Survey and relief crews need to carry a camera and a slung load over ground where no vehicle can go. They work from sites without mains power and stand close to the aircraft while they hook on a load. They need an unmanned ducted quadrotor: a drone with four shrouded rotors that takes off and lands upright.

The load hangs below the aircraft and is dropped on command. The crew's own camera turret rides at the nose. It weighs 20 kg, has a 290 mm ball, runs on 28 V at 100 W, and is held by four M6 threads on a 120 mm circle. It must see ahead from 20 degrees above the horizon to straight down.

Someone standing at the aircraft, or the pilot by a separate radio, must be able to stop everything that drives it. A damaged blade must be changed on site with hand tools.

The maker is a light-engineering shop that welds, machines and forms plastics. It has no carbon lay-up, and its router table is shorter than the aircraft.

| Target or limit | Value |
|---|---|
| Number a year | 12 |
| Take-off mass | 450 kg at most |
| Payload, turret included | 120 kg |
| Hover with that payload | 1 hour at least |
| Width, length, height | 4.2 x 4.8 x 1.6 m at most |
| Landing at full mass, nothing bent | 1 m/s |
| Air temperature | -10 to +40 °C |

## Design

**What an hour in the air costs**

At 450 kg each rotor lifts 1.1 kN. The width limit has to hold two ducts and a body, which points to blades of about 580 mm radius. An open rotor of that size needs at least T·√(T/2ρA) = 23 kW, or 91 kW for four. With blade drag and gear losses, less what the ducts give back, I allow 105 kW.

One hour at 105 kW is 105 kWh. Batteries at 0.2 kWh/kg would weigh 525 kg, more than the whole aircraft. Petrol at about 0.33 kg/kWh weighs 35 kg, so it burns fuel, and needs no mains on site.

Four small engines would steer by throttle, which is slow, and any one stopping would tip the aircraft over. A generator with four electric motors loses some 15 % on the way: 105 / 0.85 = 124 kW, which leaves almost nothing of a 132 kW engine for climbing. I take one bought twin-rotor engine, 132 kW continuous and 160 kW for take-off, and gear it to all four rotors. The price is that one engine failure ends the flight. A freewheel only lets the rotors run on. So a rocket-fired parachute of some 15 kg must go in the roof; the height it needs to open is to be tested.

Geared rotors share one speed, so thrust and attitude must come from blade pitch. Collective pitch on each rotor is enough for climb, roll, pitch and yaw. A full swashplate would need three actuators a rotor instead of one.

**From one crankshaft to four masts**

The engine turns at 6,000 rpm. At that speed the blade tips would run at 364 m/s, above the speed of sound, so a toothed belt halves it and the tips run at 182 m/s. Filling the 4.2 m width would allow nearly 0.1 m more radius, but also 212 m/s and more noise, and the engine has power enough without it.

The belt is 100 mm wide. At 160 kW and 38.4 m/s it pulls 4.2 kN. Both its shafts run in bearings held by two 6 mm plates, so the engine can move on rubber mounts without carrying belt pull. Screws under the upper bearings set tension and tracking.

A shaft along the body feeds a splitter gearbox at each end, and a shaft in each arm feeds a rotor gearbox. At 160 kW each half of the main shaft carries 255 N m. Its 50 x 1.5 mm tube sees 47 MPa in shear. All 14 gears are the same bought mitre gear, and one bearing cartridge serves ten times. The mast gear sits above the pinion to port and below it to starboard, which makes the two rotors of a pair turn opposite ways. The splitters face each other, which does the same for front and rear. The arms droop by 3 degrees and the rotors lean out with them. They droop about the splitter's input axis, so every gear pair still meets at 90 degrees.

Each rotor needs 84 N m in hover (26 kW at 314 rad/s). The engine gives 105 N m a rotor continuously, and the arm couplings bear 150 N m.

The arm is a 7075 tube, 80 x 2 mm, clamped to the body 880 mm inboard of the mast. At 150 N m I expect some 1.6 kN of thrust: 1.4 kN m on 9,300 mm³ is 151 MPa, about a third of yield.

**Holding and turning the blades**

Carbon is out, so I mill the blades from phenolic laminate. Aluminium is about twice as dense and would pull that much harder on the root. I estimate the pull at 21 kN a blade. A roller thrust bearing on a steel spindle takes it.

One screw actuator a rotor lifts a fork, a bearing and a slider, whose groove moves a 20 mm crank on each blade. Plus and minus 6 mm gives plus and minus 17.5 degrees; at 40 mm/s the whole stroke takes 0.3 s. A spinning blade tries to twist itself flat with up to 42 N m. On a 20 mm crank that is 2.1 kN a blade and 6.3 kN for three, while the actuator gives 2 kN, 3 kN at peak. So each spindle carries a steel counterweight that cancels most of it. The remainder must stay under 13 N m a blade, which is to be tested. The actuator pushes 64 mm off the mast, but the slider is guided over 98 mm, so it would jam only with friction above 0.77.

**Ducts that cannot be moulded exactly**

Forty-eight ducts a year suit rotomoulded nylon, hollow, with a 1.7 mm wall. Such a ring may come out 1 % small, nearly 6 mm on the radius. An 8 mm foam liner is therefore bonded in and sanded true from the mast. The blade corners pass it at about 4 mm and the nylon at 12 mm. Three struts and a saddle on the arm hold each ring, which clears the body by more than 80 mm.

**A frame that carries, a skin that slides**

A load-bearing shell would want carbon, which the shop cannot lay up. I weld a truss instead: four square 6061 longerons, eight laser-cut frames and tube braces. The 1.2 mm ABS skins only shape the air. They are formed in four pieces, because the router table takes half a body at a time. ABS grows faster than aluminium: over 1,620 mm and 30 K the difference is 3.3 mm. In full sun it comes to 5.2 mm, even though the skins are white. Each skin is fixed amidships, and its tip slides 5.5 mm either way under shoulder screws.

The fuel tank and cargo hook sit amidships, so neither burning fuel nor dropping the load adds a pitching moment. A titanium wall and floor part the engine from the tank. Two closed, empty canisters hang below the tank cradles.

Legs and cross tubes are the landing spring. The energy a tube stores before it yields goes with strength squared, so 7075 takes about three times what 6061 does.

The turret comes whole, with its own drives. Swinging its 11 kg ball to 60 degrees a second in 0.2 s takes about 0.5 N m of the tilt drive's 1 N m. Panning takes about 0.8 of 2 N m.

**Wiring, building, mending**

The 28 V generator gives 107 A; the radiator fan takes 57 A and the power board 36 A. Every drive (the radiator fan through its controller), the ignition and the fuel pumps hang on two relays with their contacts in series. A stop switch under the tail, one on each flank or a separate safety receiver opens both. Looms follow the upper longerons, and each actuator lead runs in a conduit on top of its arm, away from the shaft.

The frame is welded first. Then come belt drive and engine, splitters, tank from below, arms, ducts, rotor heads, hulls, landing gear and turret, and last the cowls. The hulls are notched, so they come off with the arms in place.

A blade cannot slide off inside its duct. The spinner comes off, then the mast screw and the fork screw; the head lifts out, and two nuts free the blade.

**Against the brief**

- **Size:** met, at 3.81 x 4.35 x 1.44 m against 4.2 x 4.8 x 1.6 m. The parachute may add 0.16 m of height at most.
- **Mass, payload and hover:** missed by some 2 kg, even on paper. My budget was 258 kg dry with turret and canisters; in the shop's materials I estimate 296 kg. Another 100 kg of payload leaves 54 kg of fuel, about 1.5 hours. The parachute and a rotor brake of some 3 kg cut that to 36 kg, 1 kg more than an hour burns. The flank switches and their leads take 0.2 kg of that and the turret's wedge may take the rest. Nor does the 105 kW count the generator, whose 93 A (2.6 kW) burn another 0.9 kg, or air at +40 °C, 8 % thinner, which can add 1.5 kg. So weight must still be saved, and the hour then proved by weighing and hovering the finished aircraft. But this counts the engine at 77 kg, and aero rotaries of this power usually weigh 130 to 150 kg. With one of those, an hour's hover leaves only 65 to 85 kg of payload (47 to 67 with parachute and brake), and the target is missed by far. This is the main risk. Unless an engine of 77 kg can be had, I must ask the buyer: would a smaller load do, or a heavier aircraft?
- **Landing at 1 m/s:** to be tested; I estimate 1.2 m/s before anything bends.
- **Temperature:** to be tested. For white skins fitted at 20 °C I allow 60 °C in full sun, on a frame at 40 °C; dark ones would get hotter still. At the arms the hulls then move 3.1 mm, and 2 mm the other way at -10 °C, so they clear the arms by 4 mm. At the turret they move 4.6 mm and clear it by 6 mm. Engine cooling is to be tested.
- **Turret:** mounting met, by four M6 screws on a 120 mm circle, and the view ahead and straight down: looking level, the largest window ends 46 mm above the ball's centre and the crown starts at 62 mm; below the ball nothing is in the way. At 20 degrees up the view is missed: the body leaves it free, but the turret's own crown then covers some 40 % of its largest window. A wedge must tip the turret's front up; its angle and the room it needs are to be worked out.
- **Stopping:** missed while the rotors can run on. Power is cut by switch or by radio. Both act on the same two relays, whose contacts lie in series, so that one stuck relay cannot keep power on. The price is that either relay failing open cuts the power in flight. Only the parachute is left then, so its trigger must be fed from ahead of them. The switch under the tail is 1.8 m aft of the hook, so a further one sits on each flank, 0.23 m aft of it. These two lie in the engine bay, and how warm they get is to be tested. The rotors have no brake; how long they run on is to be tested. A disc brake on the main shaft must halt all four on the ground and stay locked off in flight, fed from ahead of the relays, or the stop would cut it too. It must sit behind the firewall, away from the tank, and next to a bearing, where its weight cannot make the shaft whirl; its torque is to be worked out.
- **Blade change:** hand tools suffice; rebalancing on site is to be tested.
- **Slung load:** the hook is rated at 250 kg for a load of 100 kg and opens electrically on command; release under load is to be tested. A stop cuts its power and it stays shut, so the parachute must bear the load as well.
- **Twelve a year:** not shown; the shop's hours for one aircraft are to be worked out.

The model below has no parachute, rotor brake or turret wedge yet. I will not release it before all three are in and the engine is settled.

design.py (build123d, millimetres) builds the pieces and their assembly, and ends with product, the parts list, where each made piece names the folder of its shop programs. Its other words: bodies: what moves as one, the first standing still; joins: how the copies of a body hold; joints: a tree, each at 0 in the pose drawn; loops: pins that close a linkage; couples: gears, screws, belts and cables; cables: drawn only; order: each copy with the way it comes from, and how far; show: about six seconds of the product at work; yearly: how many are made in a year; spec: the ratings, loads, sizes and flows of such a product; drives: what moves each axis; tools: tool points with their payload; balances: it walks, flies, swims or balances. Part 1 of 4:

FILE: design.py
"""One engine drives four variable-pitch ducted rotors. The nose points to -y, port is +x."""

import functools
import math
from collections import defaultdict, namedtuple

from build123d import *


# ---------------------------------------------------------------- layout
SPAN = 1200  # middle of the aircraft to each pair of arms
ARM = 1190  # splitter to mast
CANT = 3  # droop of the arms, degrees
SHAFT_Z = 880  # main shaft
CRANK_Z = SHAFT_Z + 265  # engine
TURRET_AT = (0, -1670, 767)

# ---------------------------------------------------------------- skin
SKIN = 1.2
CREASE, BILL = 0.02, 50  # share of the section that a crease is rounded over; sections lower than the bill flatten to a lens
SEAM, MID_SEAM = 0.3, 0.8  # half the gap at the chine and amidships; the seam amidships keeps each skin on the router's table
SKIN_HOLE = {"mid": 6, "leg": 10, "arm": 13, "tip": 17.5}  # a skin is fast amidships and slides under shoulder screws elsewhere: at 60 °C in the sun its tip moves 5.2 mm on a frame at 40 °C
FLOAT_SCREW, SKIN_RESTS = ((22, 2), (6.5, 1.9), (5, 5)), (0.7, 1.5, 2.3)  # head, shoulder and thread; places round the roof where it lies on plain tabs
LAP, LAP_THICK, LAP_END = 12.5, 2, 1840  # hook-and-loop tape laps every seam from inside, so far each way
HULL = [  # y, half width, crown, chine, keel
    (-2155, 190, 1032, 1032, 1032), (-2000, 245, 1110, 1006, 978), (-1800, 297, 1178, 975, 905), (-1500, 352, 1263, 942, 772),
    (-1200, 402, 1330, 920, 652), (-600, 482, 1413, 888, 535), (0, 515, 1436, 877, 510), (600, 490, 1394, 887, 535),
    (1200, 405, 1296, 922, 652), (1500, 348, 1234, 956, 755), (1800, 280, 1165, 1000, 885), (2195, 170, 1068, 1068, 1068)]
ROOF = [[(1, 0), (0.975, 0.34), (0.86, 0.66), (0.64, 0.85)], [(0.64, 0.85), (0.24, 1.05), (-0.24, 1.05), (-0.64, 0.85)]]  # flank and crown, as shares of the section
BELLY = [[(1, 0), (0.955, 0.36), (0.83, 0.71), (0.54, 0.89)], [(0.54, 0.89), (0.3, 1.037), (-0.3, 1.037), (-0.54, 0.89)]]
Lid = namedtuple("Lid", "y u long wide corner reach")  # station, place round the roof, size, corner radius, share of the roof that its frame spans
DOOR, HATCH = Lid(150, 2.47, 290, 130, 25, 0.4), Lid(-970, 1.76, 150, 150, 75, 0.21)
LID_GAP, LID_LAP, LID_LEDGE, LID_FRAME = 1, 10, 16, 8.5
FILLER_D, FILLER_WALL, FILLER_DROP, FILLER_Z, FILLER_HOSE = 38, 2, 55, 900, (46, -830, -720)  # the pipe stays on the frame, and the cowl lifts off round it; the hose: outside, from, to
LID_INSERT = (5, 6)
VENTS = {-1: [(0, -965, 320), (0, -1350, 160)], 1: [(0, 965, 320), (0, 1520, 330)]}  # air in and out under the belly, for oil cooler and avionics, and for the radiator: x, y, diameter
BAY_INLET = (100, 0.17, 90)  # air for the engine and its bay: y, place round the belly, diameter

# ---------------------------------------------------------------- frame
WEB, WEB_INSET, WEB_RING = 2.5, 14, 32
STATION = {"mid": 250, "leg": 762.5, "arm": SPAN - 63, "tip": 1870}  # outer face of each frame
TAB_WIDTH, TAB_HOLE, TAB_END = 24, 17, 9
TAB_PLAY = {"mid": 0.25, "leg": 0.6, "arm": 0.6, "tip": 0.6}  # a flat tab under a curved skin
TAB_PLACE = {"mid": 0.23, "leg": 0.14, "arm": 0.16, "tip": 0.55}
Rail = namedtuple("Rail", "x z size wall half")
UPPER, LOWER = Rail(200, 1000, 30, 1.5, STATION["tip"] + 8), Rail(280, 775, 25, 1.5, STATION["arm"] + 8)
DECK = UPPER.z + UPPER.size / 2
SLEEVES = {5: 10, 10: 16}  # bolt: the sleeve that takes its pull through the longeron
PLATE, CRADLE = 6, 4  # belt plate and doublers; tank cradles
BRACE_D, BRACE_WALL = 20, 1.2
SIDE_RUN = (LOWER.x - UPPER.x, UPPER.z - UPPER.size / 2 - LOWER.z - LOWER.size / 2)
TOP_RUN, FLOOR_RUN, DRAG_Z = 2 * UPPER.x - UPPER.size, 2 * LOWER.x - LOWER.size, 680
CLINCH = {4: (5.4, 7.9), 5: (6.4, 8.7)}  # self-clinching nuts: shank, body
LEG_NUT = (10.5, 13, 6)  # the same for M8, and its height
TANK = [(330, 747), (330, 680), (190, 580)]  # half of its section
TANK_HALF, TANK_CORNER, TANK_SPOUT, TANK_FEED = 735, 20, (-650, 60, 40), (87, 700)  # the spout: y, bend, tail
CRADLE_BOLTS, CRADLE_FOOT = [(360, 762), (360, 790)], 524
PAN, PAN_HALF, PAN_TOP = 1.5, 290, 740  # the tank lies on this sheet, which also stays the cradles fore and aft
KEEL, HOOK_HOLE, HOOK_Z = (30, 50, 2), 90, 425  # the beam between the cradles; the hook on it carries the payload
FIREWALL, FIREWALL_BEND, FIREWALL_GAP = 0.4, 1.2, 6  # titanium wall and floor shut the engine bay off from tank and avionics; their edges are sealed with fireproof mastic, which is not drawn
FIREWALL_BOLTS, FLOOR_BOLTS, FLOOR_FLANGE = [(300, 1030), (100, 1030), (382, 1200), (130, 1392)], [(80, 760), (220, 760)], (255, 772)
LOOM, FEED, FUEL_WAY = (262, 1070), (-262, 1120), (-385, 885)  # where the looms, the generator's lead and the fuel hoses pass the frames
TRAY, TRAY_FROM, TRAY_TO, TRAY_BOLTS = 2, -1850, -1280, (-1830, -1560, -1300)
MEMBER = (30, 2)  # the turret hangs from two channels, which two braces prop

# ---------------------------------------------------------------- landing gear and canisters
SKID_D, SKID_WALL, TRACK = 50, 1.6, 1160
SKID_TAIL, SKID_RUN, SKID_BEND, SKID_RISE, SKID_TIP = 880, 1806, 250, 42, 90
LEG_Z, LEG_START, LEG_WALL, LEG_BOLT, LEG_SHORT = 625, 60, 3, 165, 34  # legs and cross tubes are the spring: they take 1.2 m/s at 450 kg without a set, and yield to take more
LEG_BEND, LEG_ANGLE = 250, 81  # the least radius that 7075 tube bears
STUB_D, STUB_WALL, STUB, STUB_BOLT = 44, 2.5, (10, 125), 85  # welded on the skid, it plugs into the leg
CROSS_D, CROSS_WALL, CROSS_HALF, SOCKET_PLAY = 56, 3, 200, 0.2
LEG_SADDLE = (60, 120, 16)  # a channel welded on the frame over the cross tube: width, height, reach of its tongue
LEG_Y = STATION["leg"] + CROSS_D / 2
CANISTER_X, CANISTER_Z, CANISTER_D, CANISTER_WALL, CANISTER_HALF = 235, 328, 130, 1.2, 680
BAND_WIDTH, BAND_WALL, BAND_LUG, BAND_BOLTS = 20, 3, (40, 104), [(-10, 92), (10, 92)]

# ---------------------------------------------------------------- gearing
MODULE, TEETH, FACE_WIDTH, BACKLASH = 4, 20, 18, 0.16  # ground and crowned zerol teeth, drawn straight
CONE = MODULE * TEETH / math.sqrt(2)
GEAR_FRONT, GEAR_WEB, GEAR_BACK, SHIM = 33, 42.5, 55, 1  # from the apex; the shim behind each gear is peeled to set backlash and contact pattern
SEAT, JOURNAL, SLIP = 25, 25.015, 24.98  # bore, the m5 shaft in it, and the shaft that slides in it
SPLINES, SPLINE_ROOT, SPLINE_WIDE, SPLINE_PLAY = 6, 21, 5, 0.14  # ISO 14 6 x 21 x 25, centred on its outside, with a sliding fit on its flanks; 112 MPa on 22 mm of flank at 255 N m
Key = namedtuple("Key", "wide high long sunk")
KEY, LARGE_KEY, KEY_ROOM = Key(8, 7, 90, 4), Key(12, 8, 56, 5), 3.3  # DIN 6885 A, for shafts to 30 and to 44; both hubs are shrunk on as well
B6205, B6304, B22205, B6905, B3008, B81105 = (25, 52, 15), (20, 52, 15), (25, 52, 18), (25, 42, 9), (40, 68, 21), (25, 42, 11)  # NUP 205 and QJ 205 have the sizes of 6205
SHAFT_CLIP, BORE_CLIP = (37.5, 46, 1.75, 1.85), (60, 71, 2.5, 2.65)  # DIN 471 40 and DIN 472 68: inside, outside, thickness, groove
SPIGOT, FACE, FLANGE, FLANGE_SQUARE, BOLTS = 88, 56, 63, 102, (32, 44)
ARM_D, ARM_WALL, ARM_SCREW, ARM_CLAMP_AT, ARM_CLAMP = 80, 2, 127, 310, 20
ARM_BORE = 76.5  # both ends are reamed for their quills
RACE_PLAY = 0.04  # outer rings that have one shoulder are set in retaining compound
QUILL_END, QUILL_BEARING, QUILL_SEAL, COUPLING_AT, COUPLING, COUPLING_GRIP = 134, 96, 113, 136, 70, 32
COUPLING_MOUTH, COUPLING_HUB, PINION_NOSE = 3, 28, (6.5, 7)  # the nose, radius and length, picks up a coupling that hangs 7 mm off the axis
ARM_SHAFT, MAIN_SHAFT = (40, 1.5), (50, 1.5)  # tubes: diameter, wall
SPLITTER_TOP, SPLITTER_BOTTOM, SPLITTER_BACK = 52, -56, -49
HOUSING_TOP, HOUSING_SIDE, HOUSING_OUT, HOUSING_FLOOR = 52, 51.5, 49, -90
BELT_PITCH, BELT_WIDTH, BELT_BACK, BELT_CORD, BELT_TOOTH = 8, 100, 2.5, 0.8, 3.5  # 8M; 140 teeth give the centres of 265, and 160 kW pulls 41 N a mm of width
PULLEY_TEETH, PULLEY_GAP, PULLEY_HOB = (48, 96), 5.2, 2.5  # the gaps are hobbed, at this module, as involutes of the 8M gap's width and depth
PULLEY_SMALL, PULLEY_LARGE = (round(teeth * BELT_PITCH / math.pi - 2 * BELT_CORD, 2) for teeth in PULLEY_TEETH)
BELT_Y, PULLEY_WIDTH, PULLEY_RIM, PULLEY_WEB = -176, 106, 4, 6
PULLEY_BORE, PULLEY_HUB, GUIDE, GUIDE_D, GUIDE_PCD = 30, 50, 2, 134, 42
FREEWHEEL_D, FREEWHEEL_PCD, CLUTCH_PCD = 90, 110, 72
LAY_COLLAR, PULLEY_COLLAR, SHAFT_BORE = 44, 33, 12
HANGER_D, HANGER_SPIGOT, HANGER_FLANGE, HANGER_R = 58, 16, 10, 46
HANGER_AT = STATION["mid"] + PLATE + BELT_Y  # from the belt's middle to the outer face of either plate
BELT_TRAVEL, BELT_WAY, PLATE_BOLTS = 4, (90, 835, 1190), [(56, 850), (56, 1010), (56, 1195)]  # setting of the upper hangers, each way; width, foot and top of the frame's slot
STAY_BOLTS = [(150, UPPER.z), (170, UPPER.z)]
JACK, JACK_Z, JACK_BOLT, JACK_SCREW = (48, 16, 16), CRANK_Z - 60, 16, (8, 35)

# ---------------------------------------------------------------- rotor pod; heights above the arm's axis
THROAT, LINER, LINER_SPAN, LINER_ARC = 585, 8, (190, 254), 119.9  # the blades run in a foam liner, sanded true from the mast, so that a ring 1% small or a hard turn cannot bring them to the nylon
DUCT = [(THROAT + LINER, 292, 150), (638, 382, 38), (704, 352, 50), (692, 185, 330), (633, 53, 22), (THROAT + LINER, 90, 52)]  # radius, height, rounding
DUCT_WALL = 1.7
STRUT_D, STRUT_WALL, STRUT_FROM, STRUT_FLAT, STRUT_BEND, STRUT_RISE, STRUT_RUN, STRUT_BOLT = 30, 1.2, 50, 54, 150, 6, 492, 66
STRUT_ANGLES = (0, 90, 270)
SADDLE_AT, SADDLE_LONG, SADDLE_BOLT = -622, 56, 52
CONDUIT_D, CONDUIT_WALL, CONDUIT_SPAN, CONDUIT_CLIPS = 12, 1, (360, 990), (480, 770, 970)  # carries the actuator's lead along the top of the arm, away from the shaft
POD_R, POD_WALL, POD_FLOOR, POD_RIM, POD_BOSS, POD_BOSS_R = 96, 1.5, 62, 122, 82, 30
BLADE_H, MAST_D, MAST_SHOULDER, MAST_TOP = 215, 30, 234, 258
SPINNER = [(0, 415), (40, 391), (66, 349), (89, 283), (97, BLADE_H)]  # two arcs from the tip
SPINNER_WALL, SKIRT_FOOT, SPINNER_SCREW = 1.5, 125, 232
HUB_FACE, HUB_HALF, HUB_ROOM, HUB_BORE, CAP_BOLT, CAP_FLANGE, SKIRT_BOLT, GUIDE_PIN = 65, 34, 72, 56, 26, 72, 44, (6, 40, 27)  # the pin: diameter, length, radius
CRANK, CRANK_PIN, PITCH_SWING = 20, 8, 17.5
STROKE = round(CRANK * math.sin(math.radians(PITCH_SWING)), 1)
SPINDLE_FOOT, SPINDLE_FLANGE, SPINDLE_SPIGOT, SPINDLE_END, SPINDLE_BORE = 36, 44, 18, 160, (19, 76)
COTTER_AT, COTTER_D, COTTER_GRIP, COTTER_SEAT = 130, 8, 25.5, 14  # two fitted bolts lie half in the spigot and half in the blade, which bears 21 kN at 66 MPa
WEIGHT_AT, WEIGHT_EYE, WEIGHT_ARM, WEIGHT_HEAD = (78.5, 88.5), 33, 12, (34, 48, 85)  # counterweight: its eye along the blade, widths, its head from, to and height
FORK_H, FORK, FORK_RING, FORK_FLOOR, ACTUATOR_X = 140, 20, 30, 3, -64
BLADE_SET, BLADE_AXIS, BLADE_EDGE = 29, 0.43, 1.4  # pitch of the blade's own plane, share of the chord ahead of the spindle (its centroid), trailing edge
BLADE_MID, BLADE_HOVER = 13.5, 23  # that pitch at mid-stroke and in hover; the stroke runs from a little reverse thrust to the 150 N m of the arm's couplings
LIFT = CRANK * math.sin(math.radians(BLADE_SET - BLADE_MID))  # the sliders stand so far above mid-stroke
BLADE = [(99, 175, 33, 41, 0), (165, 152, 25, 36, 0), (260, 126, 14, 29, 3), (400, 100, 9, 22.5, 9), (579, 78, 6, 17.5, 17)]  # radius, chord, thickness, pitch, and the rake by which the blade's pull cancels the moment of its lift
PODS = {"front port": (1, -1, 99), "front starboard": (-1, -1, 243), "rear port": (1, 1, 135), "rear starboard": (-1, 1, 225)}  # side, end, turn of the rotor

# ---------------------------------------------------------------- equipment
ENGINE_FACE, CLUTCH_LONG, FLEX_D = 46, 78, 130
ISOLATOR, ENGINE_FEET, TURBO, TURBO_FACE, TURBO_BOLT = (50, 40), (ENGINE_FACE + 70, ENGINE_FACE + 370), (250, 1150), ENGINE_FACE + 470, 74
TAILPIPE_D, TAILPIPE_WALL, TAILPIPE_Y, TAILPIPE_LEAN, TAILPIPE, WRAP = 60, 0.8, 970, 20, 500, (42, 440)  # it stands 130 out of the belly, and is lagged to 70 outside it
PANEL, PANEL_SIZE, PANEL_R, PANEL_HOLES, PANEL_BOLT = 0.5, 210, 362, (108, 180), 95  # the pipe leaves through this stainless panel; its hole and the skin's
PANEL_AT, PANEL_SUNK, PANEL_LIE, PANEL_GRIP = 0.447, 1.7, (-0.24, -0.64, 2), 1.9  # place round the belly, and how the rolled sheet lies in the skin
RADIATOR, RADIATOR_BOLTS, FAN_DEPTH, FAN_DUCT = (360, 450, 60), (1330, 1710), 75, 0.6
RADIATOR_Y, FAN_D = VENTS[1][1][1:]
FAN_DUCT_BORE, FAN_GAP = FAN_D + 0.4, 3  # the duct ends so far above the belly
TRIM_WALL, TRIM_GRIP = 1, 6  # a rubber channel covers its rim
BOARD, BOARD_AT, BOARD_HOLES, BOARD_LIFT = (170, 190, 2), (100, -1390), [(x, y) for x in (-79, 79) for y in (-89, 0, 89)], 12 - TRAY
AVIONICS = {  # size, place on the tray
    "Battery": ((130, 170, 100), (-105, -1380)), "Flight computer": ((110, 90, 40), (-95, -1560)), "Engine controller": ((110, 100, 36), (95, -1570)),
    "Data radio": ((90, 60, 24), (-105, -1795)), "Safety receiver": ((50, 36, 16), (115, -1795))}
OUTLETS = ["data radio", "flight computer", "turret", "engine", *PODS, "fan", "rear cooler", "front cooler", "hook"]  # fused, each with the CAN pair; all but the first two lie behind the relays
OUTLET_X, OUTLET_PITCH, INLETS = 48, 15.5, {"master switch": (-63, 50), "stop switch": (-58, -40), "safety receiver": (-58, -62)}
ANTENNA, ANTENNA_AT = (50, 50, 22), [(-135, -1712), (135, -1712)]
AERIAL, AERIAL_AT, WHIP = (30, 20, 16), (90, 964), 110  # on the nose frame; the nose is their radome
COOLER, COOLER_AT, UNION = (110, 100, 70), (125, 885), 20  # each blows through a hole of its arm frame
MASTER, MASTER_AT = (90, 70, 60), (-127, 790)  # on the front arm frame, reached through the air inlet
PUMP, PUMPS_AT, FILTER, FILTER_AT = (80, 40, 42), (-200, -70), (110, 50, 55), 130
SWITCH, SWITCH_Z, SWITCH_HOLE = (50, 44, 44), 947, 40  # on the tail frame, pressed through a hole in the belly
SWITCH_Y = STATION["tip"] - WEB - SWITCH[2] / 2
FLANK_SWITCH = (463, STATION["mid"] - WEB - SWITCH[2] / 2, 840)  # one more on each side of the rear mid frame, within reach from the hook
Unit = namedtuple("Unit", "name size kind end x z turn", defaults=[0])
FRAME_UNITS = [Unit("Fuel filter", FILTER, "leg", -1, FILTER_AT, LOWER.z), *(Unit("Fuel pump", PUMP, "leg", -1, x, LOWER.z) for x in PUMPS_AT), Unit("Stop switch", SWITCH, "tip", 1, 0, SWITCH_Z),
               *(Unit("Stop switch", SWITCH, "mid", 1, s * FLANK_SWITCH[0], FLANK_SWITCH[2], 90 * s) for s in (1, -1)),
               Unit("Master switch", MASTER, "arm", -1, *MASTER_AT), *(Unit("Oil cooler", COOLER, "arm", end, -end * COOLER_AT[0], COOLER_AT[1], 90) for end in (-1, 1)),
               *(Unit("Aerial", AERIAL, "tip", -1, s * AERIAL_AT[0], AERIAL_AT[1]) for s in (1, -1))]
FRONT_FACES = [("leg", -1), ("tip", -1)]  # the units of the other frames face amidships
TURRET_R, TURRET_CHEEK, TURRET_NECK, TURRET_PCD = 145, 104, 174, 120
LENSES = [(-24, 4, 84), (54, 14, 46), (8, -76, 50)]  # x, z, diameter

# ---------------------------------------------------------------- shared features
PITCH = {3: 0.5, 4: 0.7, 5: 0.8, 6: 1, 8: 1.25, 10: 1.5, 12: 1.75}
LEAD_IN, EDGE_BREAK, SINK = 0.5, 0.25, 13.5  # SINK: for the head of ISO 10642 M6
UP, DOWN, ACROSS, AFT = (0, 0, 1), (0, 0, -1), (1, 0, 0), (0, 1, 0)
Bore = namedtuple("Bore", "at along d depth kind", defaults=["through"])  # kind: through, sunk, blind, reamed, tapped (blind) or nut (tapped through)


def sin(angle):
    return math.sin(math.radians(angle))


def cos(angle):
    return math.cos(math.radians(angle))


def polar(r, angle):
    return r * cos(angle), r * sin(angle)


def corners(x, y):
    return [(x, y), (-x, y), (-x, -y), (x, -y)]


def both_sides(points):
    return [(s * x, z) for x, z in points for s in (1, -1)]


def facing(at, along):
    return Location(Plane(at, z_dir=along))


def way(place, direction=UP):
    return (place * Pos(direction)).position - place.position


def rod(d, at, along, length):
    return Solid.make_cylinder(d / 2, length, Plane(at, z_dir=along))


def block(x, y, z):
    return Solid.make_box(x[1] - x[0], y[1] - y[0], z[1] - z[0], Plane((x[0], y[0], z[0])))


def polygon(points):
    return Face(Wire.make_polygon(points))


def half_section(profile):
    """The face that a table of radius and height gives, ready to revolve about z."""
    return polygon([(r, 0, z) for r, z in profile])


def rounded(points):
    """An outline of lines and arcs from corners (x, y, radius)."""
    ends = []
    for a, b, c in zip(points[-1:] + points, points, points[1:] + points[:1]):
        at = Vector(b[:2])
        u, v = (Vector(a[:2]) - at).normalized(), (Vector(c[:2]) - at).normalized()
        half = u.get_angle(v) / 2
        ends.append([at + u * (b[2] * cos(half) / sin(half)), at + (u + v).normalized() * (b[2] / sin(half) - b[2]), at + v * (b[2] * cos(half) / sin(half))])
    arcs = [Edge.make_three_point_arc(*e) for e, p in zip(ends, points) if p[2]]
    return Wire(arcs + [Edge.make_line(a[2], b[0]) for a, b in zip(ends, ends[1:] + ends[:1])])


def folded(line, thickness, radius, low, high):
    """Bent sheet under a line of corners (x, z) that turns left at each; the bends run along y."""
    points = [Vector(p) for p in line]
    under = [Vector(b.Y - a.Y, a.X - b.X).normalized() for a, b in zip(points, points[1:])]
    shifts = [(a + b) * (thickness / (1 + a.dot(b))) for a, b in zip(under[:1] + under, under + under[-1:])]
    bent = [0] + [1] * (len(line) - 2) + [0]
    inner, outer = ([(*tuple(p + shift * k)[:2], (radius + k * thickness) * b) for p, shift, b in zip(points, shifts, bent)] for k in (0, 1))
    return Solid.extrude(Plane.XZ.offset(-low) * Face(rounded(inner + outer[::-1])), (0, high - low, 0))


def lead_ins(profile, size=LEAD_IN):
    """A turned profile, listed anticlockwise, with a chamfer on each square outer corner."""
    out = []
    for a, b, c in zip(profile[-1:] + profile, profile, profile[1:] + profile[:1]):
        u, v = Vector(a) - Vector(b), Vector(c) - Vector(b)
        if b[0] and abs(u.dot(v)) < 1e-6 and v.cross(u).Z > 0 and min(u.length, v.length) > 2.6 * size:
            out += [tuple(round(k, 4) for k in Vector(b) + w.normalized() * size)[:2] for w in (u, v)]
        else:
            out.append(b)
    return out


def ring(bore, outside, low, high):
    return [(bore / 2, low), (outside / 2, low), (outside / 2, high), (bore / 2, high)]


def seat(d, at, along, depth):
    """The room of a milled bore with its lead-in."""
    profile = [(0, -1), (d / 2 + LEAD_IN, -1), (d / 2 + LEAD_IN, 0), (d / 2, LEAD_IN), (d / 2, depth), (0, depth)]
    return facing(at, along) * Solid.revolve(half_section(profile), 360, Axis.Z)


def cut_holes(holes):
    tools = []
    for at, along, d, depth, kind in holes:
        core, deep = (d - PITCH[d], depth + 3 * PITCH[d]) if kind == "tapped" else (d, depth)
        point = [(core / 2, depth)] * (kind == "tapped") + [(core / 2, deep)] * (kind == "tapped") + [(0, deep + 0.3 * core * (kind in ("tapped", "blind")))]
        mouth = [(SINK / 2 + 1, -1), (d / 2, (SINK - d) / 2)] if kind == "sunk" else [(d / 2, -1)]
        tools.append(facing(at, along) * Solid.revolve(half_section([(0, -1), *mouth, (d / 2, depth)] + point), 360, Axis.Z))
    add(tools, mode=Mode.SUBTRACT)


def key_of(shaft):
    return KEY if shaft <= 30 else LARGE_KEY


def slot(long, wide):
    half, r = (long - wide) / 2, wide / 2
    return Wire([Edge.make_line((-half, s * r), (half, s * r)) for s in (1, -1)] + [Edge.make_three_point_arc((s * half, r), (s * (half + r), 0), (s * half, -r)) for s in (1, -1)])


def key_solid(z, shaft):
    """A parallel key, or its seat, on the +x side of a shaft."""
    key = key_of(shaft)
    return Solid.extrude(Plane((shaft / 2 - key.sunk, 0, z), x_dir=UP, z_dir=(1, 0, 0)) * Face(slot(key.long, key.wide)), (key.high, 0, 0))


def keyway(bore, low, high):
    return block((0, bore / 2 + KEY_ROOM), (-key_of(bore).wide / 2, key_of(bore).wide / 2), (low - 1, high + 1))


SPLINE_GAPS = [360 * (k + 0.5) / SPLINES for k in range(SPLINES)]
SPLINE_FLOOR, SPLINE_HALF = polar(SPLINE_ROOT / 2, SPLINE_GAPS[0] - math.degrees(math.asin((SPLINE_WIDE - SPLINE_PLAY) / SPLINE_ROOT)))


def spline_gaps(low, high, deep=6.5):
    """The gaps of a splined shaft, full between two places and running out beyond them."""
    floor, flare = Plane((SPLINE_FLOOR, 0, (low + high) / 2), x_dir=UP, z_dir=(1, 0, 0)), deep * sin(SPLINE_GAPS[0]) / cos(SPLINE_GAPS[0])
    gap = Solid.make_loft([floor.offset(rise) * slot(high - low + 2 * half, 2 * half) for rise, half in ((0, SPLINE_HALF), (deep, SPLINE_HALF + flare))], ruled=True)
    return [gap.rotate(Axis.Z, angle) for angle in SPLINE_GAPS]


def splined_bore(low, high):
    """The room for a splined shaft."""
    long = high - low + 2
    tooth = block((0, SEAT), (-SPLINE_WIDE / 2, SPLINE_WIDE / 2), (low - 1, high + 1)) & rod(SEAT, (0, 0, low - 1), UP, long)
    return [rod(SPLINE_ROOT, (0, 0, low - 1), UP, long)] + [tooth.rotate(Axis.Z, 360 * k / SPLINES) for k in range(SPLINES)]


def turned(profile, holes=(), keys=(), splines=()):
    with BuildPart() as piece:
        revolve(half_section(profile), Axis.Z)
        if holes:
            cut_holes(holes)
        for z, shaft in keys:
            add(key_solid(z, shaft), mode=Mode.SUBTRACT)
        for low, high in splines:
            add(spline_gaps(low, high), mode=Mode.SUBTRACT)
    return piece.part


def tube(d, wall, low, high, holes=()):
    return turned(ring(d - 2 * wall, d, low, high), holes)


def bent_path(start, heading, moves):
    """A centre line in the XZ plane: a number is a straight run, a pair a bend (degrees to the left, radius)."""
    at, edges = Vector(start[0], 0, start[1]), []
    ahead = lambda a: Vector(cos(a), 0, sin(a))
    for move in moves:
        if isinstance(move, tuple):
            turn, r = move
            side = math.copysign(90, turn)
            centre = at + ahead(heading + side) * r
            edges.append(Edge.make_three_point_arc(*(centre - ahead(heading + side + turn * k) * r for k in (0, 0.5, 1))))
            heading += turn
        else:
            edges.append(Edge.make_line(at, at + ahead(heading) * move))
        at = edges[-1] @ 1
    return Wire(edges)


def bent_tube(d, wall, bending, holes=()):
    path = bent_path(*bending)
    with BuildPart() as piece:
        with BuildSketch(Plane(path @ 0, z_dir=path % 0)):
            Circle(d / 2)
            Circle(d / 2 - wall, mode=Mode.SUBTRACT)
        sweep(path=path)
        if holes:
            cut_holes(holes)
    return piece.part


@functools.cache
def curvatures(xs, ys):
    bend = [0.0] * len(xs)
    for _ in range(40):
        for i in range(1, len(xs) - 1):
            a, b = xs[i] - xs[i - 1], xs[i + 1] - xs[i]
            bend[i] = (6 * ((ys[i + 1] - ys[i]) / b - (ys[i] - ys[i - 1]) / a) - a * bend[i - 1] - b * bend[i + 1]) / (2 * (a + b))
    return bend


def faired(rows, at):
    """The values of a table at one station, on a batten through its rows."""
    xs, *columns = zip(*rows)
    k = max(0, min(len(xs) - 2, sum(x <= at for x in xs) - 1))
    h = xs[k + 1] - xs[k]
    t = (at - xs[k]) / h
    return [(1 - t) * c[k] + t * c[k + 1] - h * h / 6 * t * (1 - t) * ((2 - t) * curvatures(xs, c)[k] + (1 + t) * curvatures(xs, c)[k + 1]) for c in columns]


def bezier(poles, t):
    n = len(poles) - 1
    return [sum(math.comb(n, i) * t**i * (1 - t) ** (n - i) * p[k] for i, p in enumerate(poles)) for k in (0, 1)]


# ---------------------------------------------------------------- skin
def skin_point(side, y, u, inset=0):
    """The skin's inner face. side: 1 roof, -1 belly; u runs from the port chine (0) over the creases (1, 2) to the starboard chine (3)."""
    if u > 1.5:
        p = skin_point(side, y, 3 - u, inset)
        return Vector(-p.X, y, p.Z)
    half, crown, chine, keel = faired(HULL, y)
    high, (flank, top) = (crown if side > 0 else keel) - chine, ROOF if side > 0 else BELLY
    lens = math.exp(-((high / BILL) ** 2))
    flank = [(a + lens * (1 - (1 - flank[3][0]) * i / 3 - a), b) for i, (a, b) in enumerate(flank)]
    if abs(u - 1) < CREASE:
        share = bezier([bezier(flank, 1 - CREASE), flank[3], bezier(top, CREASE)], (u - 1 + CREASE) / (2 * CREASE))
    else:
        share = bezier(flank, u) if u < 1 else bezier(top, u - 1)
    return Vector(share[0] * (half - inset), y, chine + side * SEAM * (not inset) + share[1] * (high - side * inset))


def skin_normal(side, y, u):
    across = skin_point(side, y, min(u + 1e-3, 3)) - skin_point(side, y, max(u - 1e-3, 0))
    return (skin_point(side, y + 1, u) - skin_point(side, y - 1, u)).cross(across).normalized() * side


def under_skin(side, y, u, depth):
    """A point so deep under the outer face, in the same section."""
    n = skin_normal(side, y, u)
    return skin_point(side, y, u) + Vector(n.X, 0, n.Z) * ((SKIN - depth) / (1 - n.Y**2))


def skin_curve(side, y, u0, u1, depth, count=8):
    return Edge.make_spline([under_skin(side, y, u0 + (u1 - u0) * i / count, depth) for i in range(count + 1)], parameters=list(range(count + 1)))


def skin_line(side, y, depth):
    """From chine to chine: flank, crease, crown, crease, flank."""
    marks = (0, 1 - CREASE, 1 + CREASE, 2 - CREASE, 2 + CREASE, 3)
    return [skin_curve(side, y, a, b, depth, 8 if b - a > 0.5 else 2) for a, b in zip(marks, marks[1:])]


def skin_stations(end, beyond=0):
    """The sections from the nose (end -1) or the tail (end 1) to amidships, closer together at the tip."""
    tip, count = HULL[0 if end < 0 else -1][0], 26
    return [tip - (tip - end * MID_SEAM) * math.copysign(abs(k / count) ** 1.4, k) for k in range(-beyond, count + 1 + beyond)]


def wall_section(outer, inner):
    return Wire(outer + inner + [Edge.make_line(outer[0] @ 0, inner[0] @ 0), Edge.make_line(outer[-1] @ 1, inner[-1] @ 1)])


def skin_screws(side, end):
    """Where a skin is screwed to the frames' tabs: frame, point on its inner face, outward normal."""
    out = []
    for kind, station in STATION.items():
        for u in (TAB_PLACE[kind], 3 - TAB_PLACE[kind]):
            y = end * (station - TAB_HOLE)
            out.append((kind, under_skin(side, y, u, SKIN), skin_normal(side, y, u)))
    return out


def arm_place(side, end):
    """Origin in the splitter, x along the arm."""
    return Pos(0, end * SPAN, SHAFT_Z) * Rot(0, 0, 90 - 90 * side) * Rot(0, CANT, 0)


def lid_plane(lid):
    normal = skin_normal(1, lid.y, lid.u)
    return Plane(under_skin(1, lid.y, lid.u, 0), x_dir=Vector(0, 1, 0).cross(normal), z_dir=normal)


def lid_outline(lid, grow):
    if lid.long == lid.wide:
        return Wire.make_circle(lid.corner + grow)
    return rounded([(x, y, lid.corner + grow) for x, y in corners(lid.long / 2 + grow, lid.wide / 2 + grow)])


def lid_prism(lid, grow):
    return lid_plane(lid).offset(-60) * Solid.extrude(Face(lid_outline(lid, grow)), (0, 0, 80))


def belly_openings(end):
    return VENTS[end] + [(*TURRET_AT[:2], 2 * TURRET_R + 12)] * (end < 0)


PANEL_ARC = math.degrees(PANEL_SIZE / PANEL_R)
PANEL_AXIS = Axis((0, 0, PANEL_R), (0, -1, 0))


def panel_hole(across, along, d):
    """In the panel's own frame: it is rolled up from x = 0, its outer face down."""
    angle = PANEL_ARC / 2 + math.degrees(across / PANEL_R)
    return Bore((PANEL_R * sin(angle), along, PANEL_R * (1 - cos(angle))), (-sin(angle), 0, cos(angle)), d, 12)


PANEL_SCREWS = [panel_hole(*at, 5.5) for at in corners(PANEL_BOLT, PANEL_BOLT)]


def panel_place():
    at, normal = skin_point(-1, TAILPIPE_Y, PANEL_AT), skin_normal(-1, TAILPIPE_Y, PANEL_AT)
    on_skin = Plane(at, x_dir=(skin_point(-1, TAILPIPE_Y + 1, PANEL_AT) - at).cross(-normal), z_dir=-normal).offset(PANEL_SUNK)
    middle = panel_hole(0, 0, 0)
    return on_skin.location * Rot(*PANEL_LIE).inverse() * Plane(middle.at, x_dir=(cos(PANEL_ARC / 2), 0, sin(PANEL_ARC / 2)), z_dir=middle.along).location.inverse()


def drawn_back(holes, by):
    return [h._replace(at=Vector(h.at) - Vector(h.along) * by, depth=h.depth + by) for h in holes]


def skin_holes(side, end):
    holes = [Bore(at + n * SKIN, -n, SKIN_HOLE[kind], SKIN + 2) for kind, at, n in skin_screws(side, end)]
    if side < 0:
        for s in (1, -1):
            holes.append(Bore((arm_place(s, end) * Pos(430, 0, 0)).position, way(arm_place(s, end), (-1, 0, 0)), ARM_D + 8, 70))
            holes.append(Bore((s * 400, end * LEG_Y, LEG_Z), (-s, 0, 0), SKID_D + 5, 190))
        if end > 0:
            y, place, d = BAY_INLET
            holes += [Bore(under_skin(side, y, u, 0), -skin_normal(side, y, u), d, 10) for u in (place, 3 - place)]
            holes += moved(panel_place(), drawn_back(PANEL_SCREWS + [panel_hole(0, 0, PANEL_HOLES[1])._replace(depth=25)], 3))
            holes += [Bore((s * 530, *FLANK_SWITCH[1:]), (-s, 0, 0), SWITCH_HOLE, 50) for s in (1, -1)]
        hangers = [(s * CANISTER_X, end * (STATION["mid"] + WEB / 2), 50) for s in (1, -1)] + [(0, 0, HOOK_HOLE)]
        for x, y, d in hangers + belly_openings(end) + [(0, SWITCH_Y, SWITCH_HOLE)] * (end > 0):
            holes.append(Bore((x, y, faired(HULL, y)[3] - d / 3), UP, d, d + 60))
    return holes


ARM_NOTCH = (380, 425, SHAFT_Z - 20)  # each arm's hole is open to the chine, so that the hull comes off with the arms in place: from x, to x, foot


def skin_place(side, end):
    """A skin's own origin, near its middle."""
    return Pos(0, end * 1080, 940 + 160 * side)


def moved(place, holes):
    return [h._replace(at=(place * Pos(h.at)).position, along=way(place, h.along)) for h in holes]


def skin(side, end):
    local = skin_place(side, end).inverse()
    with BuildPart() as piece:
        add(Solid.make_loft([local * wall_section(skin_line(side, y, 0), skin_line(side, y, SKIN)) for y in skin_stations(end)]))
        cut_holes(moved(local, skin_holes(side, end)))
        if side > 0:
            add(local * lid_prism(HATCH if end < 0 else DOOR, 0), mode=Mode.SUBTRACT)
        else:
            notch = block(ARM_NOTCH[:2], (-ARM_D / 2 - 4, ARM_D / 2 + 4), (ARM_NOTCH[2], DECK))
            add([local * Pos(0, end * SPAN) * notch.rotate(Axis.Z, angle) for angle in (0, 180)], mode=Mode.SUBTRACT)
    return piece.part


def make_front_cowl():
    return skin(1, -1)


def make_rear_cowl():
    return skin(1, 1)


def make_front_hull():
    return skin(-1, -1)


def make_rear_hull():
    return skin(-1, 1)


def make_exhaust_panel():
    with BuildPart() as piece:
        revolve(polygon([(0, y, PANEL / 2 + z) for y, z in corners(PANEL_SIZE / 2, PANEL / 2)]), PANEL_AXIS, PANEL_ARC)
        cut_holes(PANEL_SCREWS + [panel_hole(0, 0, PANEL_HOLES[0])])
    return piece.part


def make_chine_tape(side, end):
    sections = []
    for y in (end * (LAP + 2 + (LAP_END - LAP - 2) * k / 16) for k in range(17)):
        _, crown, chine, keel = faired(HULL, y)
        places = [(-1, LAP / (chine - keel) / 1.1), (1, 0), (1, LAP / (crown - chine))]
        face, back = ([under_skin(s, y, 1.5 + side * (u - 1.5), SKIN + depth) for s, u in places] for depth in (0.1, LAP_THICK))
        sections.append(Wire.make_polygon(face + back[::-1]))
    return Solid.make_loft(sections).cut(arm_place(side, end) * rod(CONDUIT_D + 8, (ARM_NOTCH[0], 0, CONDUIT_Z), ACROSS, 50))


def make_seam_tape(side):
    """Across the roof, or across one half of the belly."""
    tape = Solid.make_loft([wall_section(*(skin_line(side, y, SKIN + depth) for depth in (0.15, LAP_THICK))) for y in (-LAP, LAP)], ruled=True)
    return tape if side > 0 else tape.split(Plane.YZ.offset(HOOK_HOLE / 2 + 2))


def lid_slab(lid, top, bottom):
    """The layer between two depths under the roof, round a lid."""
    return Solid.make_loft([wall_section(*([skin_curve(1, lid.y + 55 * k, lid.u - lid.reach, lid.u + lid.reach, depth)] for depth in (top, bottom))) for k in range(-2, 3)])


def lid_screws(lid):
    """Point on the roof and outward normal of the screw at each end of a lid."""
    plane, out = lid_plane(lid), []
    for s in (1, -1):
        u = min((lid.u + s * lid.reach * k / 200 for k in range(200)), key=lambda u: abs(abs(plane.to_local_coords(skin_point(1, lid.y, u)).X) - lid.long / 2 + 9))
        out.append((under_skin(1, lid.y, u, 0), skin_normal(1, lid.y, u)))
    return out


def lid_panel(lid):
    with BuildPart() as piece:
        add(lid_slab(lid, 0, SKIN + 0.1))
        add(lid_prism(lid, -LID_GAP), mode=Mode.INTERSECT)
        cut_holes([Bore(at, -n, 4.5, SKIN + 1) for at, n in lid_screws(lid)])
    return piece.part


def lid_frame(lid):
    with BuildPart() as piece:
        add(lid_slab(lid, SKIN + 0.12, SKIN + LID_FRAME))
        add(lid_prism(lid, LID_LAP), mode=Mode.INTERSECT)
        add(lid_prism(lid, -LID_LEDGE), mode=Mode.SUBTRACT)
        if lid is HATCH:
            r, throat = lid.corner - LID_LEDGE, FILLER_D / 2 + 3
            funnel = [(throat, -FILLER_DROP), (throat + 3, -FILLER_DROP), (r + 2.5, -20), (r + 2.5, 5), (r - 0.5, 5), (r - 0.5, -19), (throat, 1 - FILLER_DROP)]
            add((lid_plane(lid) * Solid.revolve(half_section(funnel), 360, Axis.Z)).cut(lid_slab(lid, -20, SKIN + 2)))
        cut_holes([Bore(at, -n, LID_INSERT[0], 12) for at, n in lid_screws(lid)])
    return piece.part


def make_service_door():
    return lid_panel(DOOR)


def make_door_frame():
    return lid_frame(DOOR)


def make_filler_hatch():
    return lid_panel(HATCH)


def make_filler_neck():
    return lid_frame(HATCH)


FILLER_X, FILLER_Y, FILLER_TOP = (round(k) for k in lid_plane(HATCH).offset(-FILLER_DROP).origin + Vector(0, 0, 8))
FILLER_BOLTS = (FILLER_Y - 15, FILLER_Y + 15)


# ---------------------------------------------------------------- frames: drawn flat, x across, y the height above the floor, tabs toward amidships
def frame_place(kind, end):
    return Location(Plane((0, end * STATION[kind], 0), x_dir=(end, 0, 0), z_dir=(0, -end, 0)))


def frame_outline(kind, end, inset):
    edges = []
    for side in (1, -1):
        points = [skin_point(side, end * STATION[kind], k / 4, inset) for k in range(13)]
        edges += [Edge.make_three_point_arc(*((p.X, p.Z) for p in points[k:k + 3])) for k in range(0, 12, 2)]
    return Face(Wire(edges))


Tab = namedtuple("Tab", "root out angle flat hole")  # start of the bend, the way it points, bend angle, straight length, its hole if it has one


def frame_tabs(kind, end):
    tabs, r, local = [], 2 * WEB, frame_place(kind, end).inverse()
    y, rests = end * (STATION[kind] - TAB_HOLE), SKIN_RESTS * (kind != "tip" and (kind, end) != ("mid", 1))
    places = [(at, n, True) for side in (1, -1) for k, at, n in skin_screws(side, end) if k == kind] + [(under_skin(1, y, u, SKIN), skin_normal(1, y, u), False) for u in rests]
    for at, normal, screwed in places:
        p, n = (local * Pos(at - normal * TAB_PLAY[kind])).position, way(local, normal)
        out = Vector(n.X, n.Y, 0)
        back = (r - (p.Z - r) * n.Z) / out.length
        run = -n.Z * back + (p.Z - r) * out.length
        out = out.normalized()
        tabs.append(Tab(Vector(p.X, p.Y, 0) - out * back, out, math.degrees(math.acos(-n.Z)), run + TAB_END, Bore(p, -n, CLINCH[5][0], WEB + 1) if screwed else None))
    return tabs


def tab_face(tab, start, stop, grow=0):
    across = Vector(-tab.out.Y, tab.out.X) * (TAB_WIDTH / 2 + grow)
    return polygon([tab.root + tab.out * a + across * s for a, s in ((start, -1), (stop, -1), (stop, 1), (start, 1))])


def tab_flange(tab):
    plane = Plane(tab.root + Vector(0, 0, 2 * WEB), x_dir=tab.out, z_dir=tab.out.cross(Vector(UP)))
    arcs = [[Vector(polar(r, tab.angle * k - 90)) for k in (0, 0.5, 1)] for r in (WEB, 2 * WEB)]
    run = Vector(polar(tab.flat, tab.angle))
    points = [arcs[0][2], arcs[0][2] + run, arcs[1][2] + run, arcs[1][2]]
    edges = [Edge.make_three_point_arc(*a) for a in arcs] + [Edge.make_line(a, b) for a, b in zip(points, points[1:])] + [Edge.make_line(arcs[0][0], arcs[1][0])]
    return plane.offset(-TAB_WIDTH / 2) * Solid.extrude(Face(Wire(edges)), (0, 0, TAB_WIDTH))


def ears(size):
    """The two screws of a box of equipment."""
    return [(s * (size[0] / 2 + 7), 0) for s in (1, -1)]


FLOOR_Z = TANK[0][1] + FIREWALL
HANGER_BOLTS = corners(37, 15)
CLAMP_BOLTS = (-36, 36)
CLAMP_POINTS = [(p.X, p.Z) for p in ((arm_place(1, 1) * Pos(ARM_CLAMP_AT, 0, h)).position for h in CLAMP_BOLTS)]
LOOM_D = 30
OIL_WAYS = [(95, 985), (95, 768)]
LEG_NUTS = [Bore((s * LEG_BOLT, LEG_Z, 0), UP, LEG_NUT[0], WEB + 1) for s in (1, -1)]


def frame_holes(kind, end):
    """Plain holes (x, y, diameter)."""
    mirrored = lambda *holes: [(s * x, z, d) for x, z, d in holes for s in (1, -1)]
    if kind == "mid":
        plain = [(0, SHAFT_Z, 90)] if end > 0 else [(x, z, 6.6) for x, z in both_sides(PLATE_BOLTS)] + mirrored((128, 962, 80))
        return plain + [(x, z, 6.6) for x, z in both_sides(CRADLE_BOLTS)] + mirrored((130, 845, 110), (255, 885, 110), (385, 900, 110), (310, 980, 70))
    if kind == "leg":  # the rear one closes the tank's bay
        return [(0, 700, 80), *mirrored((*TANK_FEED, 70))] * (end < 0)
    if kind == "arm":
        plain = [(0, SHAFT_Z, ARM_BORE + 0.2)] + [(x, SHAFT_Z + z, 6.6) for x, z in corners(*BOLTS[::-1])] + [(x, z, 9) for x, z in both_sides(CLAMP_POINTS)]
        return plain + mirrored((*COOLER_AT, 95), (232, 880, 85), (305, 985, 60)) + [(*OIL_WAYS[0], 55)] + [(-x, z, LOOM_D + 6) for x, z in OIL_WAYS]
    return []


def unit_place(unit):
    """On its frame, in the frame's coordinates."""
    return Pos(unit.end * unit.x, unit.z) * (Rot(0, 180, 0) if unit[2:4] in FRONT_FACES else Pos(0, 0, WEB) * Rot(0, 0, unit.turn))


def frame_nuts(kind, end):
    points = [tuple((unit_place(unit) * Pos(at)).position)[:2] for unit in FRAME_UNITS if unit[2:4] == (kind, end) for at in ears(unit.size)]
    points += both_sides({("mid", -1): FIREWALL_BOLTS + FLOOR_BOLTS, ("leg", 1): FLOOR_BOLTS}.get((kind, end), []))
    face, along = (0, UP) if (kind, end) in FRONT_FACES else (WEB, DOWN)
    return [Bore((x, z, face), along, CLINCH[4][0], WEB + 1) for x, z in points]


def belt_plate_outline():
    half = [(70, 820, 10), (70, BELT_WAY[2] + 25, 20)]
    return Face(rounded(half + [(-x, z, r) for x, z, r in reversed(half)]))


def belt_way():
    """The two shafts are lowered along this slot."""
    return Face(rounded([(s * BELT_WAY[0] / 2, z, 10) for s, z in ((1, BELT_WAY[1]), (1, BELT_WAY[2]), (-1, BELT_WAY[2]), (-1, BELT_WAY[1]))]))


@functools.cache
def frame_web(kind, end):
    bars = {"mid": [(0, 1042)], "leg": [(0, 798), (975, 1025)], "arm": [(745, 1028)], "tip": []}[kind]
    with BuildSketch() as windows:
        add(frame_outline(kind, end, WEB_INSET + WEB_RING))
        for low, high in bars:
            with Locations((0, (low + high) / 2)):
                Rectangle(1200, high - low, mode=Mode.SUBTRACT)
        if kind == "tip":
            with Locations((0, UPPER.z)):
                Rectangle(330, 400, mode=Mode.INTERSECT)
    with BuildSketch() as web:
        add(frame_outline(kind, end, WEB_INSET))
        add([tab_face(tab, -25, 0) for tab in frame_tabs(kind, end)])
        add(windows.sketch, mode=Mode.SUBTRACT)
        if kind == "mid":
            add(polygon([(-600, 0), (600, 0), (600, FLOOR_Z), (-600, FLOOR_Z)]), mode=Mode.SUBTRACT)
        if (kind, end) == ("mid", -1):
            add(belt_plate_outline())
            add(belt_way(), mode=Mode.SUBTRACT)
        if (kind, end) == ("mid", 1):  # open above, for the engine
            add(Face(rounded([(-600, 1500, 0), (-600, 1035, 0), (-168, 1035, 10), (-110, 945, 30), (110, 945, 30), (168, 1035, 10), (600, 1035, 0), (600, 1500, 0)])), mode=Mode.SUBTRACT)
        for rail in (UPPER, LOWER)[:1 if kind == "tip" else 2]:
            with Locations(both_sides([rail[:2]])):
                Rectangle(rail.size + 0.3, rail.size + 0.3, mode=Mode.SUBTRACT)
        for x, y, d in frame_holes(kind, end):
            with Locations((x, y)):
                Circle(d / 2, mode=Mode.SUBTRACT)
    return web.sketch


def frame_drilling(kind, end):
    return [tab.hole for tab in frame_tabs(kind, end) if tab.hole] + frame_nuts(kind, end) + LEG_NUTS * (kind == "leg")


def frame(kind, end):
    with BuildPart() as piece:
        extrude(frame_web(kind, end), WEB, dir=UP)
        add([tab_flange(tab) for tab in frame_tabs(kind, end)])
        cut_holes(frame_drilling(kind, end))
    return piece.part


def make_nose_frame():
    return frame("tip", -1)


def make_front_arm_frame():
    return frame("arm", -1)


def make_front_leg_frame():
    return frame("leg", -1)


def make_front_mid_frame():
    return frame("mid", -1)


def make_rear_mid_frame():
    return frame("mid", 1)


def make_rear_leg_frame():
    return frame("leg", 1)


def make_rear_arm_frame():
    return frame("arm", 1)


def make_tail_frame():
    return frame("tip", 1)


def longeron(rail, holes=()):
    with BuildPart() as piece:
        with BuildSketch(Plane.XZ):
            Rectangle(rail.size, rail.size)
            Rectangle(rail.size - 2 * rail.wall, rail.size - 2 * rail.wall, mode=Mode.SUBTRACT)
        extrude(amount=rail.half, both=True)
        if holes:
            cut_holes(holes)
    return piece.part


UPPER_HOLES = [Bore((0, y, s * UPPER.size / 2), (0, 0, -s), d, UPPER.wall + 1) for ys, bolt in ((ENGINE_FEET, 10), (TRAY_BOLTS + FILLER_BOLTS + RADIATOR_BOLTS, 5)) for y in ys
               for s, d in ((1, bolt + 0.5), (-1, SLEEVES[bolt] + 0.5))]
CROSS_SOCKETS = [Bore((0, 0, s * CROSS_HALF), (0, 0, -s), SKID_D + SOCKET_PLAY, CROSS_HALF - LEG_START + 4, "reamed") for s in (1, -1)]
CROSS_HOLES = [Bore((CROSS_D / 2, 0, s * LEG_BOLT), (-1, 0, 0), 8.2, CROSS_D + 1) for s in (1, -1)]


def make_upper_longeron():
    return longeron(UPPER, UPPER_HOLES)


def make_lower_longeron():
    return longeron(LOWER)


def make_cross_tube():
    return tube(CROSS_D, CROSS_WALL, -CROSS_HALF, CROSS_HALF, CROSS_SOCKETS + CROSS_HOLES)


SADDLE_LINE = [(s * LEG_SADDLE[0] / 2, z) for s, z in ((-1, CROSS_D), (-1, 0), (1, 0), (1, CROSS_D))]

def make_leg_saddle():
    _, high, tongue = LEG_SADDLE
    with BuildPart() as piece:
        add(folded(SADDLE_LINE, WEB, WEB, tongue, high))
        extrude(Face(rounded([(20, tongue, 0), (-20, tongue, 0), (-20, -tongue, 12), (20, -tongue, 12)])), WEB, dir=DOWN)
        add([rod(CROSS_D + 0.1, (s * 25, 0, CROSS_D / 2), (s, 0, 0), 20) for s in (1, -1)], mode=Mode.SUBTRACT)
        cut_holes([Bore((0, 0, 0), DOWN, 8.5, WEB + 1), Bore((0, 72, 0), DOWN, 36, WEB + 1)])
    return piece.part


TURRET_BOLTS = [polar(TURRET_PCD / 2, 45 + 90 * k) for k in range(4)]
MEMBER_HOLES = [Bore((x, 0, 0), UP, 6.6, MEMBER[1] + 1) for x, _ in TURRET_BOLTS[:2]]


def make_cross_member():
    size, wall = MEMBER
    with BuildPart() as piece:
        Box(TOP_RUN, size, size, align=(Align.CENTER, Align.CENTER, Align.MIN))
        add(block((-TOP_RUN, TOP_RUN), (wall - size / 2, size / 2 - wall), (wall, size)), mode=Mode.SUBTRACT)
        cut_holes(MEMBER_HOLES)
    return piece.part


NOSE_BRACE = (Vector(255, -STATION["arm"], 762), Vector(164, TURRET_AT[1] + TURRET_BOLTS[0][1] + MEMBER[0] / 2, UPPER.z))


BRACES = {  # from end to end, and the normals of the two faces that it is welded to
    "Side brace": ((SIDE_RUN[0], 205, -SIDE_RUN[1]), DOWN, DOWN), "Arm brace": ((SIDE_RUN[0], 310, -SIDE_RUN[1]), DOWN, DOWN), "Top brace": ((TOP_RUN, 300, 0), ACROSS, ACROSS),
    "Floor brace": ((FLOOR_RUN, 430, 0), ACROSS, ACROSS), "Short floor brace": ((FLOOR_RUN, 300, 0), ACROSS, ACROSS), "Drag brace": ((0, 120, LOWER.z - LOWER.size / 2 - DRAG_Z), AFT, UP),
    "Nose brace": (tuple(map(abs, NOSE_BRACE[1] - NOSE_BRACE[0])), AFT, AFT)}


def brace_cuts(name):
    """Length and the two mitres."""
    run, first, second = map(Vector, BRACES[name])
    return run.length, -run.get_angle(first), run.get_angle(second) * (-1 if first == second else 1)


def brace(name):
    length, first, second = brace_cuts(name)
    with BuildPart() as piece:
        revolve(half_section(ring(BRACE_D - 2 * BRACE_WALL, BRACE_D, -BRACE_D, length + BRACE_D)), Axis.Z)
        split(bisect_by=Plane((0, 0, 0), z_dir=(-sin(first), 0, cos(first))))
        split(bisect_by=Plane((0, 0, length), z_dir=(sin(second), 0, -cos(second))))
    return piece.part


def make_side_brace():
    return brace("Side brace")


def make_arm_brace():
    return brace("Arm brace")


def make_top_brace():
    return brace("Top brace")


def make_floor_brace():
    return brace("Floor brace")


def make_short_floor_brace():
    return brace("Short floor brace")


def make_drag_brace():
    return brace("Drag brace")


def make_nose_brace():
    return brace("Nose brace")


def make_arm_doubler():  # takes the arm clamp's moment to both longerons
    with BuildPart() as piece:
        with BuildSketch():
            add(Face(rounded([(255, 752, 6), (308, 752, 6), (345, 828, 30), (345, 910, 30), (226, 1026, 6), (174, 1026, 6), (174, 974, 6), (272, 880, 30), (255, 800, 30)])))
            for rail in (UPPER, LOWER):
                with Locations(rail[:2]):
                    Rectangle(rail.size + 0.3, rail.size + 0.3, mode=Mode.SUBTRACT)
            with Locations(CLAMP_POINTS):
                Circle(4.5, mode=Mode.SUBTRACT)
        extrude(amount=PLATE, dir=UP)
    return piece.part


def hanger_plate(outline, bolts, window=None):
    """It holds the two shafts apart against the belt's pull."""
    with BuildPart() as piece:
        with BuildSketch():
            add(outline)
            for x, z, d in [(0, 0, HANGER_D + 0.4)] + [(*at, 6.6) for at in HANGER_BOLTS]:
                with Locations((x, SHAFT_Z + z)):
                    Circle(d / 2, mode=Mode.SUBTRACT)
                with Locations((x, CRANK_Z + z)):
                    SlotCenterToCenter(2 * BELT_TRAVEL, d, rotation=90, mode=Mode.SUBTRACT)
            with Locations(both_sides(bolts + [(JACK_BOLT, JACK_Z)])):
                Circle(3.3, mode=Mode.SUBTRACT)
            if window:
                with Locations((0, UPPER.z - 5)):
                    SlotOverall(*window, rotation=90, mode=Mode.SUBTRACT)
        extrude(amount=PLATE, dir=UP)
    return piece.part


def make_belt_plate():  # closes the slot in the firewall
    return hanger_plate(belt_plate_outline(), PLATE_BOLTS)


def make_rear_belt_plate():
    tip = STAY_BOLTS[-1][0] + 10
    half = [(48, SHAFT_Z - 45, 30), (48, UPPER.z - 22, 20), (tip, UPPER.z - 12, 8), (tip, UPPER.z + 12, 8), (48, UPPER.z + 22, 20), (48, CRANK_Z + 50, 30)]
    return hanger_plate(Face(rounded(half + [(-x, z, r) for x, z, r in reversed(half)])), STAY_BOLTS, (130, 50))


def make_belt_stay():
    with BuildPart() as piece:
        with BuildSketch():
            add(Face(rounded([(x, UPPER.z + z, r) for x, z, r in ((STAY_BOLTS[0][0] - 10, -12, 5), (UPPER.x + 10, -26, 3), (UPPER.x + 10, 26, 3), (STAY_BOLTS[0][0] - 10, 12, 5))])))
            with Locations(UPPER[:2]):
                Rectangle(UPPER.size + 0.3, UPPER.size + 0.3, mode=Mode.SUBTRACT)
            with Locations(STAY_BOLTS):
                Circle(3.3, mode=Mode.SUBTRACT)
        extrude(amount=CRADLE, dir=UP)
    return piece.part


JACK_HOLES = [Bore((s * JACK_BOLT, 0, JACK[2] / 2), DOWN, 6.6, JACK[2] + 1) for s in (1, -1)] + [Bore((0, JACK[1] / 2, 0), (0, -1, 0), JACK_SCREW[0], JACK[1] + 1, "nut")]


def make_jack_block():
    with BuildPart() as piece:
        Box(*JACK)
        cut_holes(JACK_HOLES)
    return piece.part


def under_fan(height):
    """The room under the radiator, up to a height above the belly."""
    belly = [wall_section([skin_curve(-1, RADIATOR_Y + 100 * k, 0.7, 2.3, SKIN + height)], [Edge.make_line(*((x, RADIATOR_Y + 100 * k, 500) for x in (FAN_D, -FAN_D)))]) for k in range(-2, 3)]
    return Pos(0, -RADIATOR_Y, -DECK) * Solid.make_loft(belly)


def make_fan_duct():
    with BuildPart() as piece:
        revolve(half_section(ring(FAN_DUCT_BORE, FAN_DUCT_BORE + 2 * FAN_DUCT, -400, 30 - FAN_DEPTH)), Axis.Z)
        add(under_fan(FAN_GAP), mode=Mode.SUBTRACT)
    return piece.part


def make_edge_trim():
    with BuildPart() as piece:
        revolve(half_section(ring(FAN_DUCT_BORE - 2 * TRIM_WALL, FAN_DUCT_BORE + 2 * (FAN_DUCT + TRIM_WALL), -400, -FAN_DEPTH)), Axis.Z)
        add(make_fan_duct(), mode=Mode.SUBTRACT)
        add(under_fan(FAN_GAP + TRIM_GRIP), mode=Mode.INTERSECT)
        add(under_fan(FAN_GAP - TRIM_WALL), mode=Mode.SUBTRACT)
    return piece.part


PAN_LINE = [(-TANK[0][0], PAN_TOP), *((-x, z) for x, z in TANK[1:]), *TANK[:0:-1], (TANK[0][0], PAN_TOP)]
PAN_FOOT = TANK[-1][1] - PAN
KEEL_Z = PAN_FOOT - KEEL[1] / 2
KEEL_HOLES = [Bore((KEEL[0] / 2, 0, 0), (-1, 0, 0), 8.2, KEEL[0] + 1)]
HOOK_LEAD = (30, 560)


def make_tank_cradle():
    (top, _), (_, knee), (sole, _) = TANK
    foot, lug = CANISTER_Z + BAND_BOLTS[0][1] - 11, BAND_LUG[0] / 2 - 1
    half = [(sole + PAN / 3, PAN_FOOT, 0), (top + PAN, knee - PAN / 2, 0), (top + PAN, 802, 5), (top + 44, 802, 10), (top + 44, 685, 40), (CANISTER_X + lug, 588, 10), (CANISTER_X + lug, foot, 5),
            (CANISTER_X - lug, foot, 5), (CANISTER_X - lug, 566, 5), (sole - 20, 542, 40), (KEEL[0] + 10, CRADLE_FOOT, 40)]
    with BuildPart() as piece:
        with BuildSketch():
            add(Face(rounded(half + [(-x, z, r) for x, z, r in reversed(half)])))
            with Locations(both_sides(CRADLE_BOLTS + [HOOK_LEAD] + [(CANISTER_X + x, CANISTER_Z + z) for x, z in BAND_BOLTS])):
                Circle(3.3, mode=Mode.SUBTRACT)
        extrude(amount=CRADLE, dir=UP)
    return piece.part


def make_tank_pan():
    with BuildPart() as piece:
        add(folded(PAN_LINE, PAN, 2 * PAN, -PAN_HALF, PAN_HALF))
        for a, b in zip(PAN_LINE[1:4], PAN_LINE[2:5]):
            a, b = (Vector(x, 0, z) for x, z in (a, b))
            with BuildSketch(Plane((a + b) / 2, x_dir=b - a, z_dir=(b - a).cross(Vector(AFT)))):
                count = round((b - a).length / 180)
                with GridLocations((b - a).length / count, 0, count, 1):
                    RectangleRounded((b - a).length / count - 36, 2 * PAN_HALF - 150, 30)
            extrude(amount=2 * PAN, both=True, mode=Mode.SUBTRACT)
    return piece.part


def make_keel_beam():
    wide, high, wall = KEEL
    with BuildPart() as piece:
        with BuildSketch(Plane.XZ):
            Rectangle(wide, high)
            Rectangle(wide - 2 * wall, high - 2 * wall, mode=Mode.SUBTRACT)
        extrude(amount=STATION["mid"], both=True)
        cut_holes(KEEL_HOLES)
    return piece.part


GROMMETS = [(-x, z) for x, z in both_sides([LOOM]) + [FEED, FUEL_WAY]]  # as the front frames are drawn
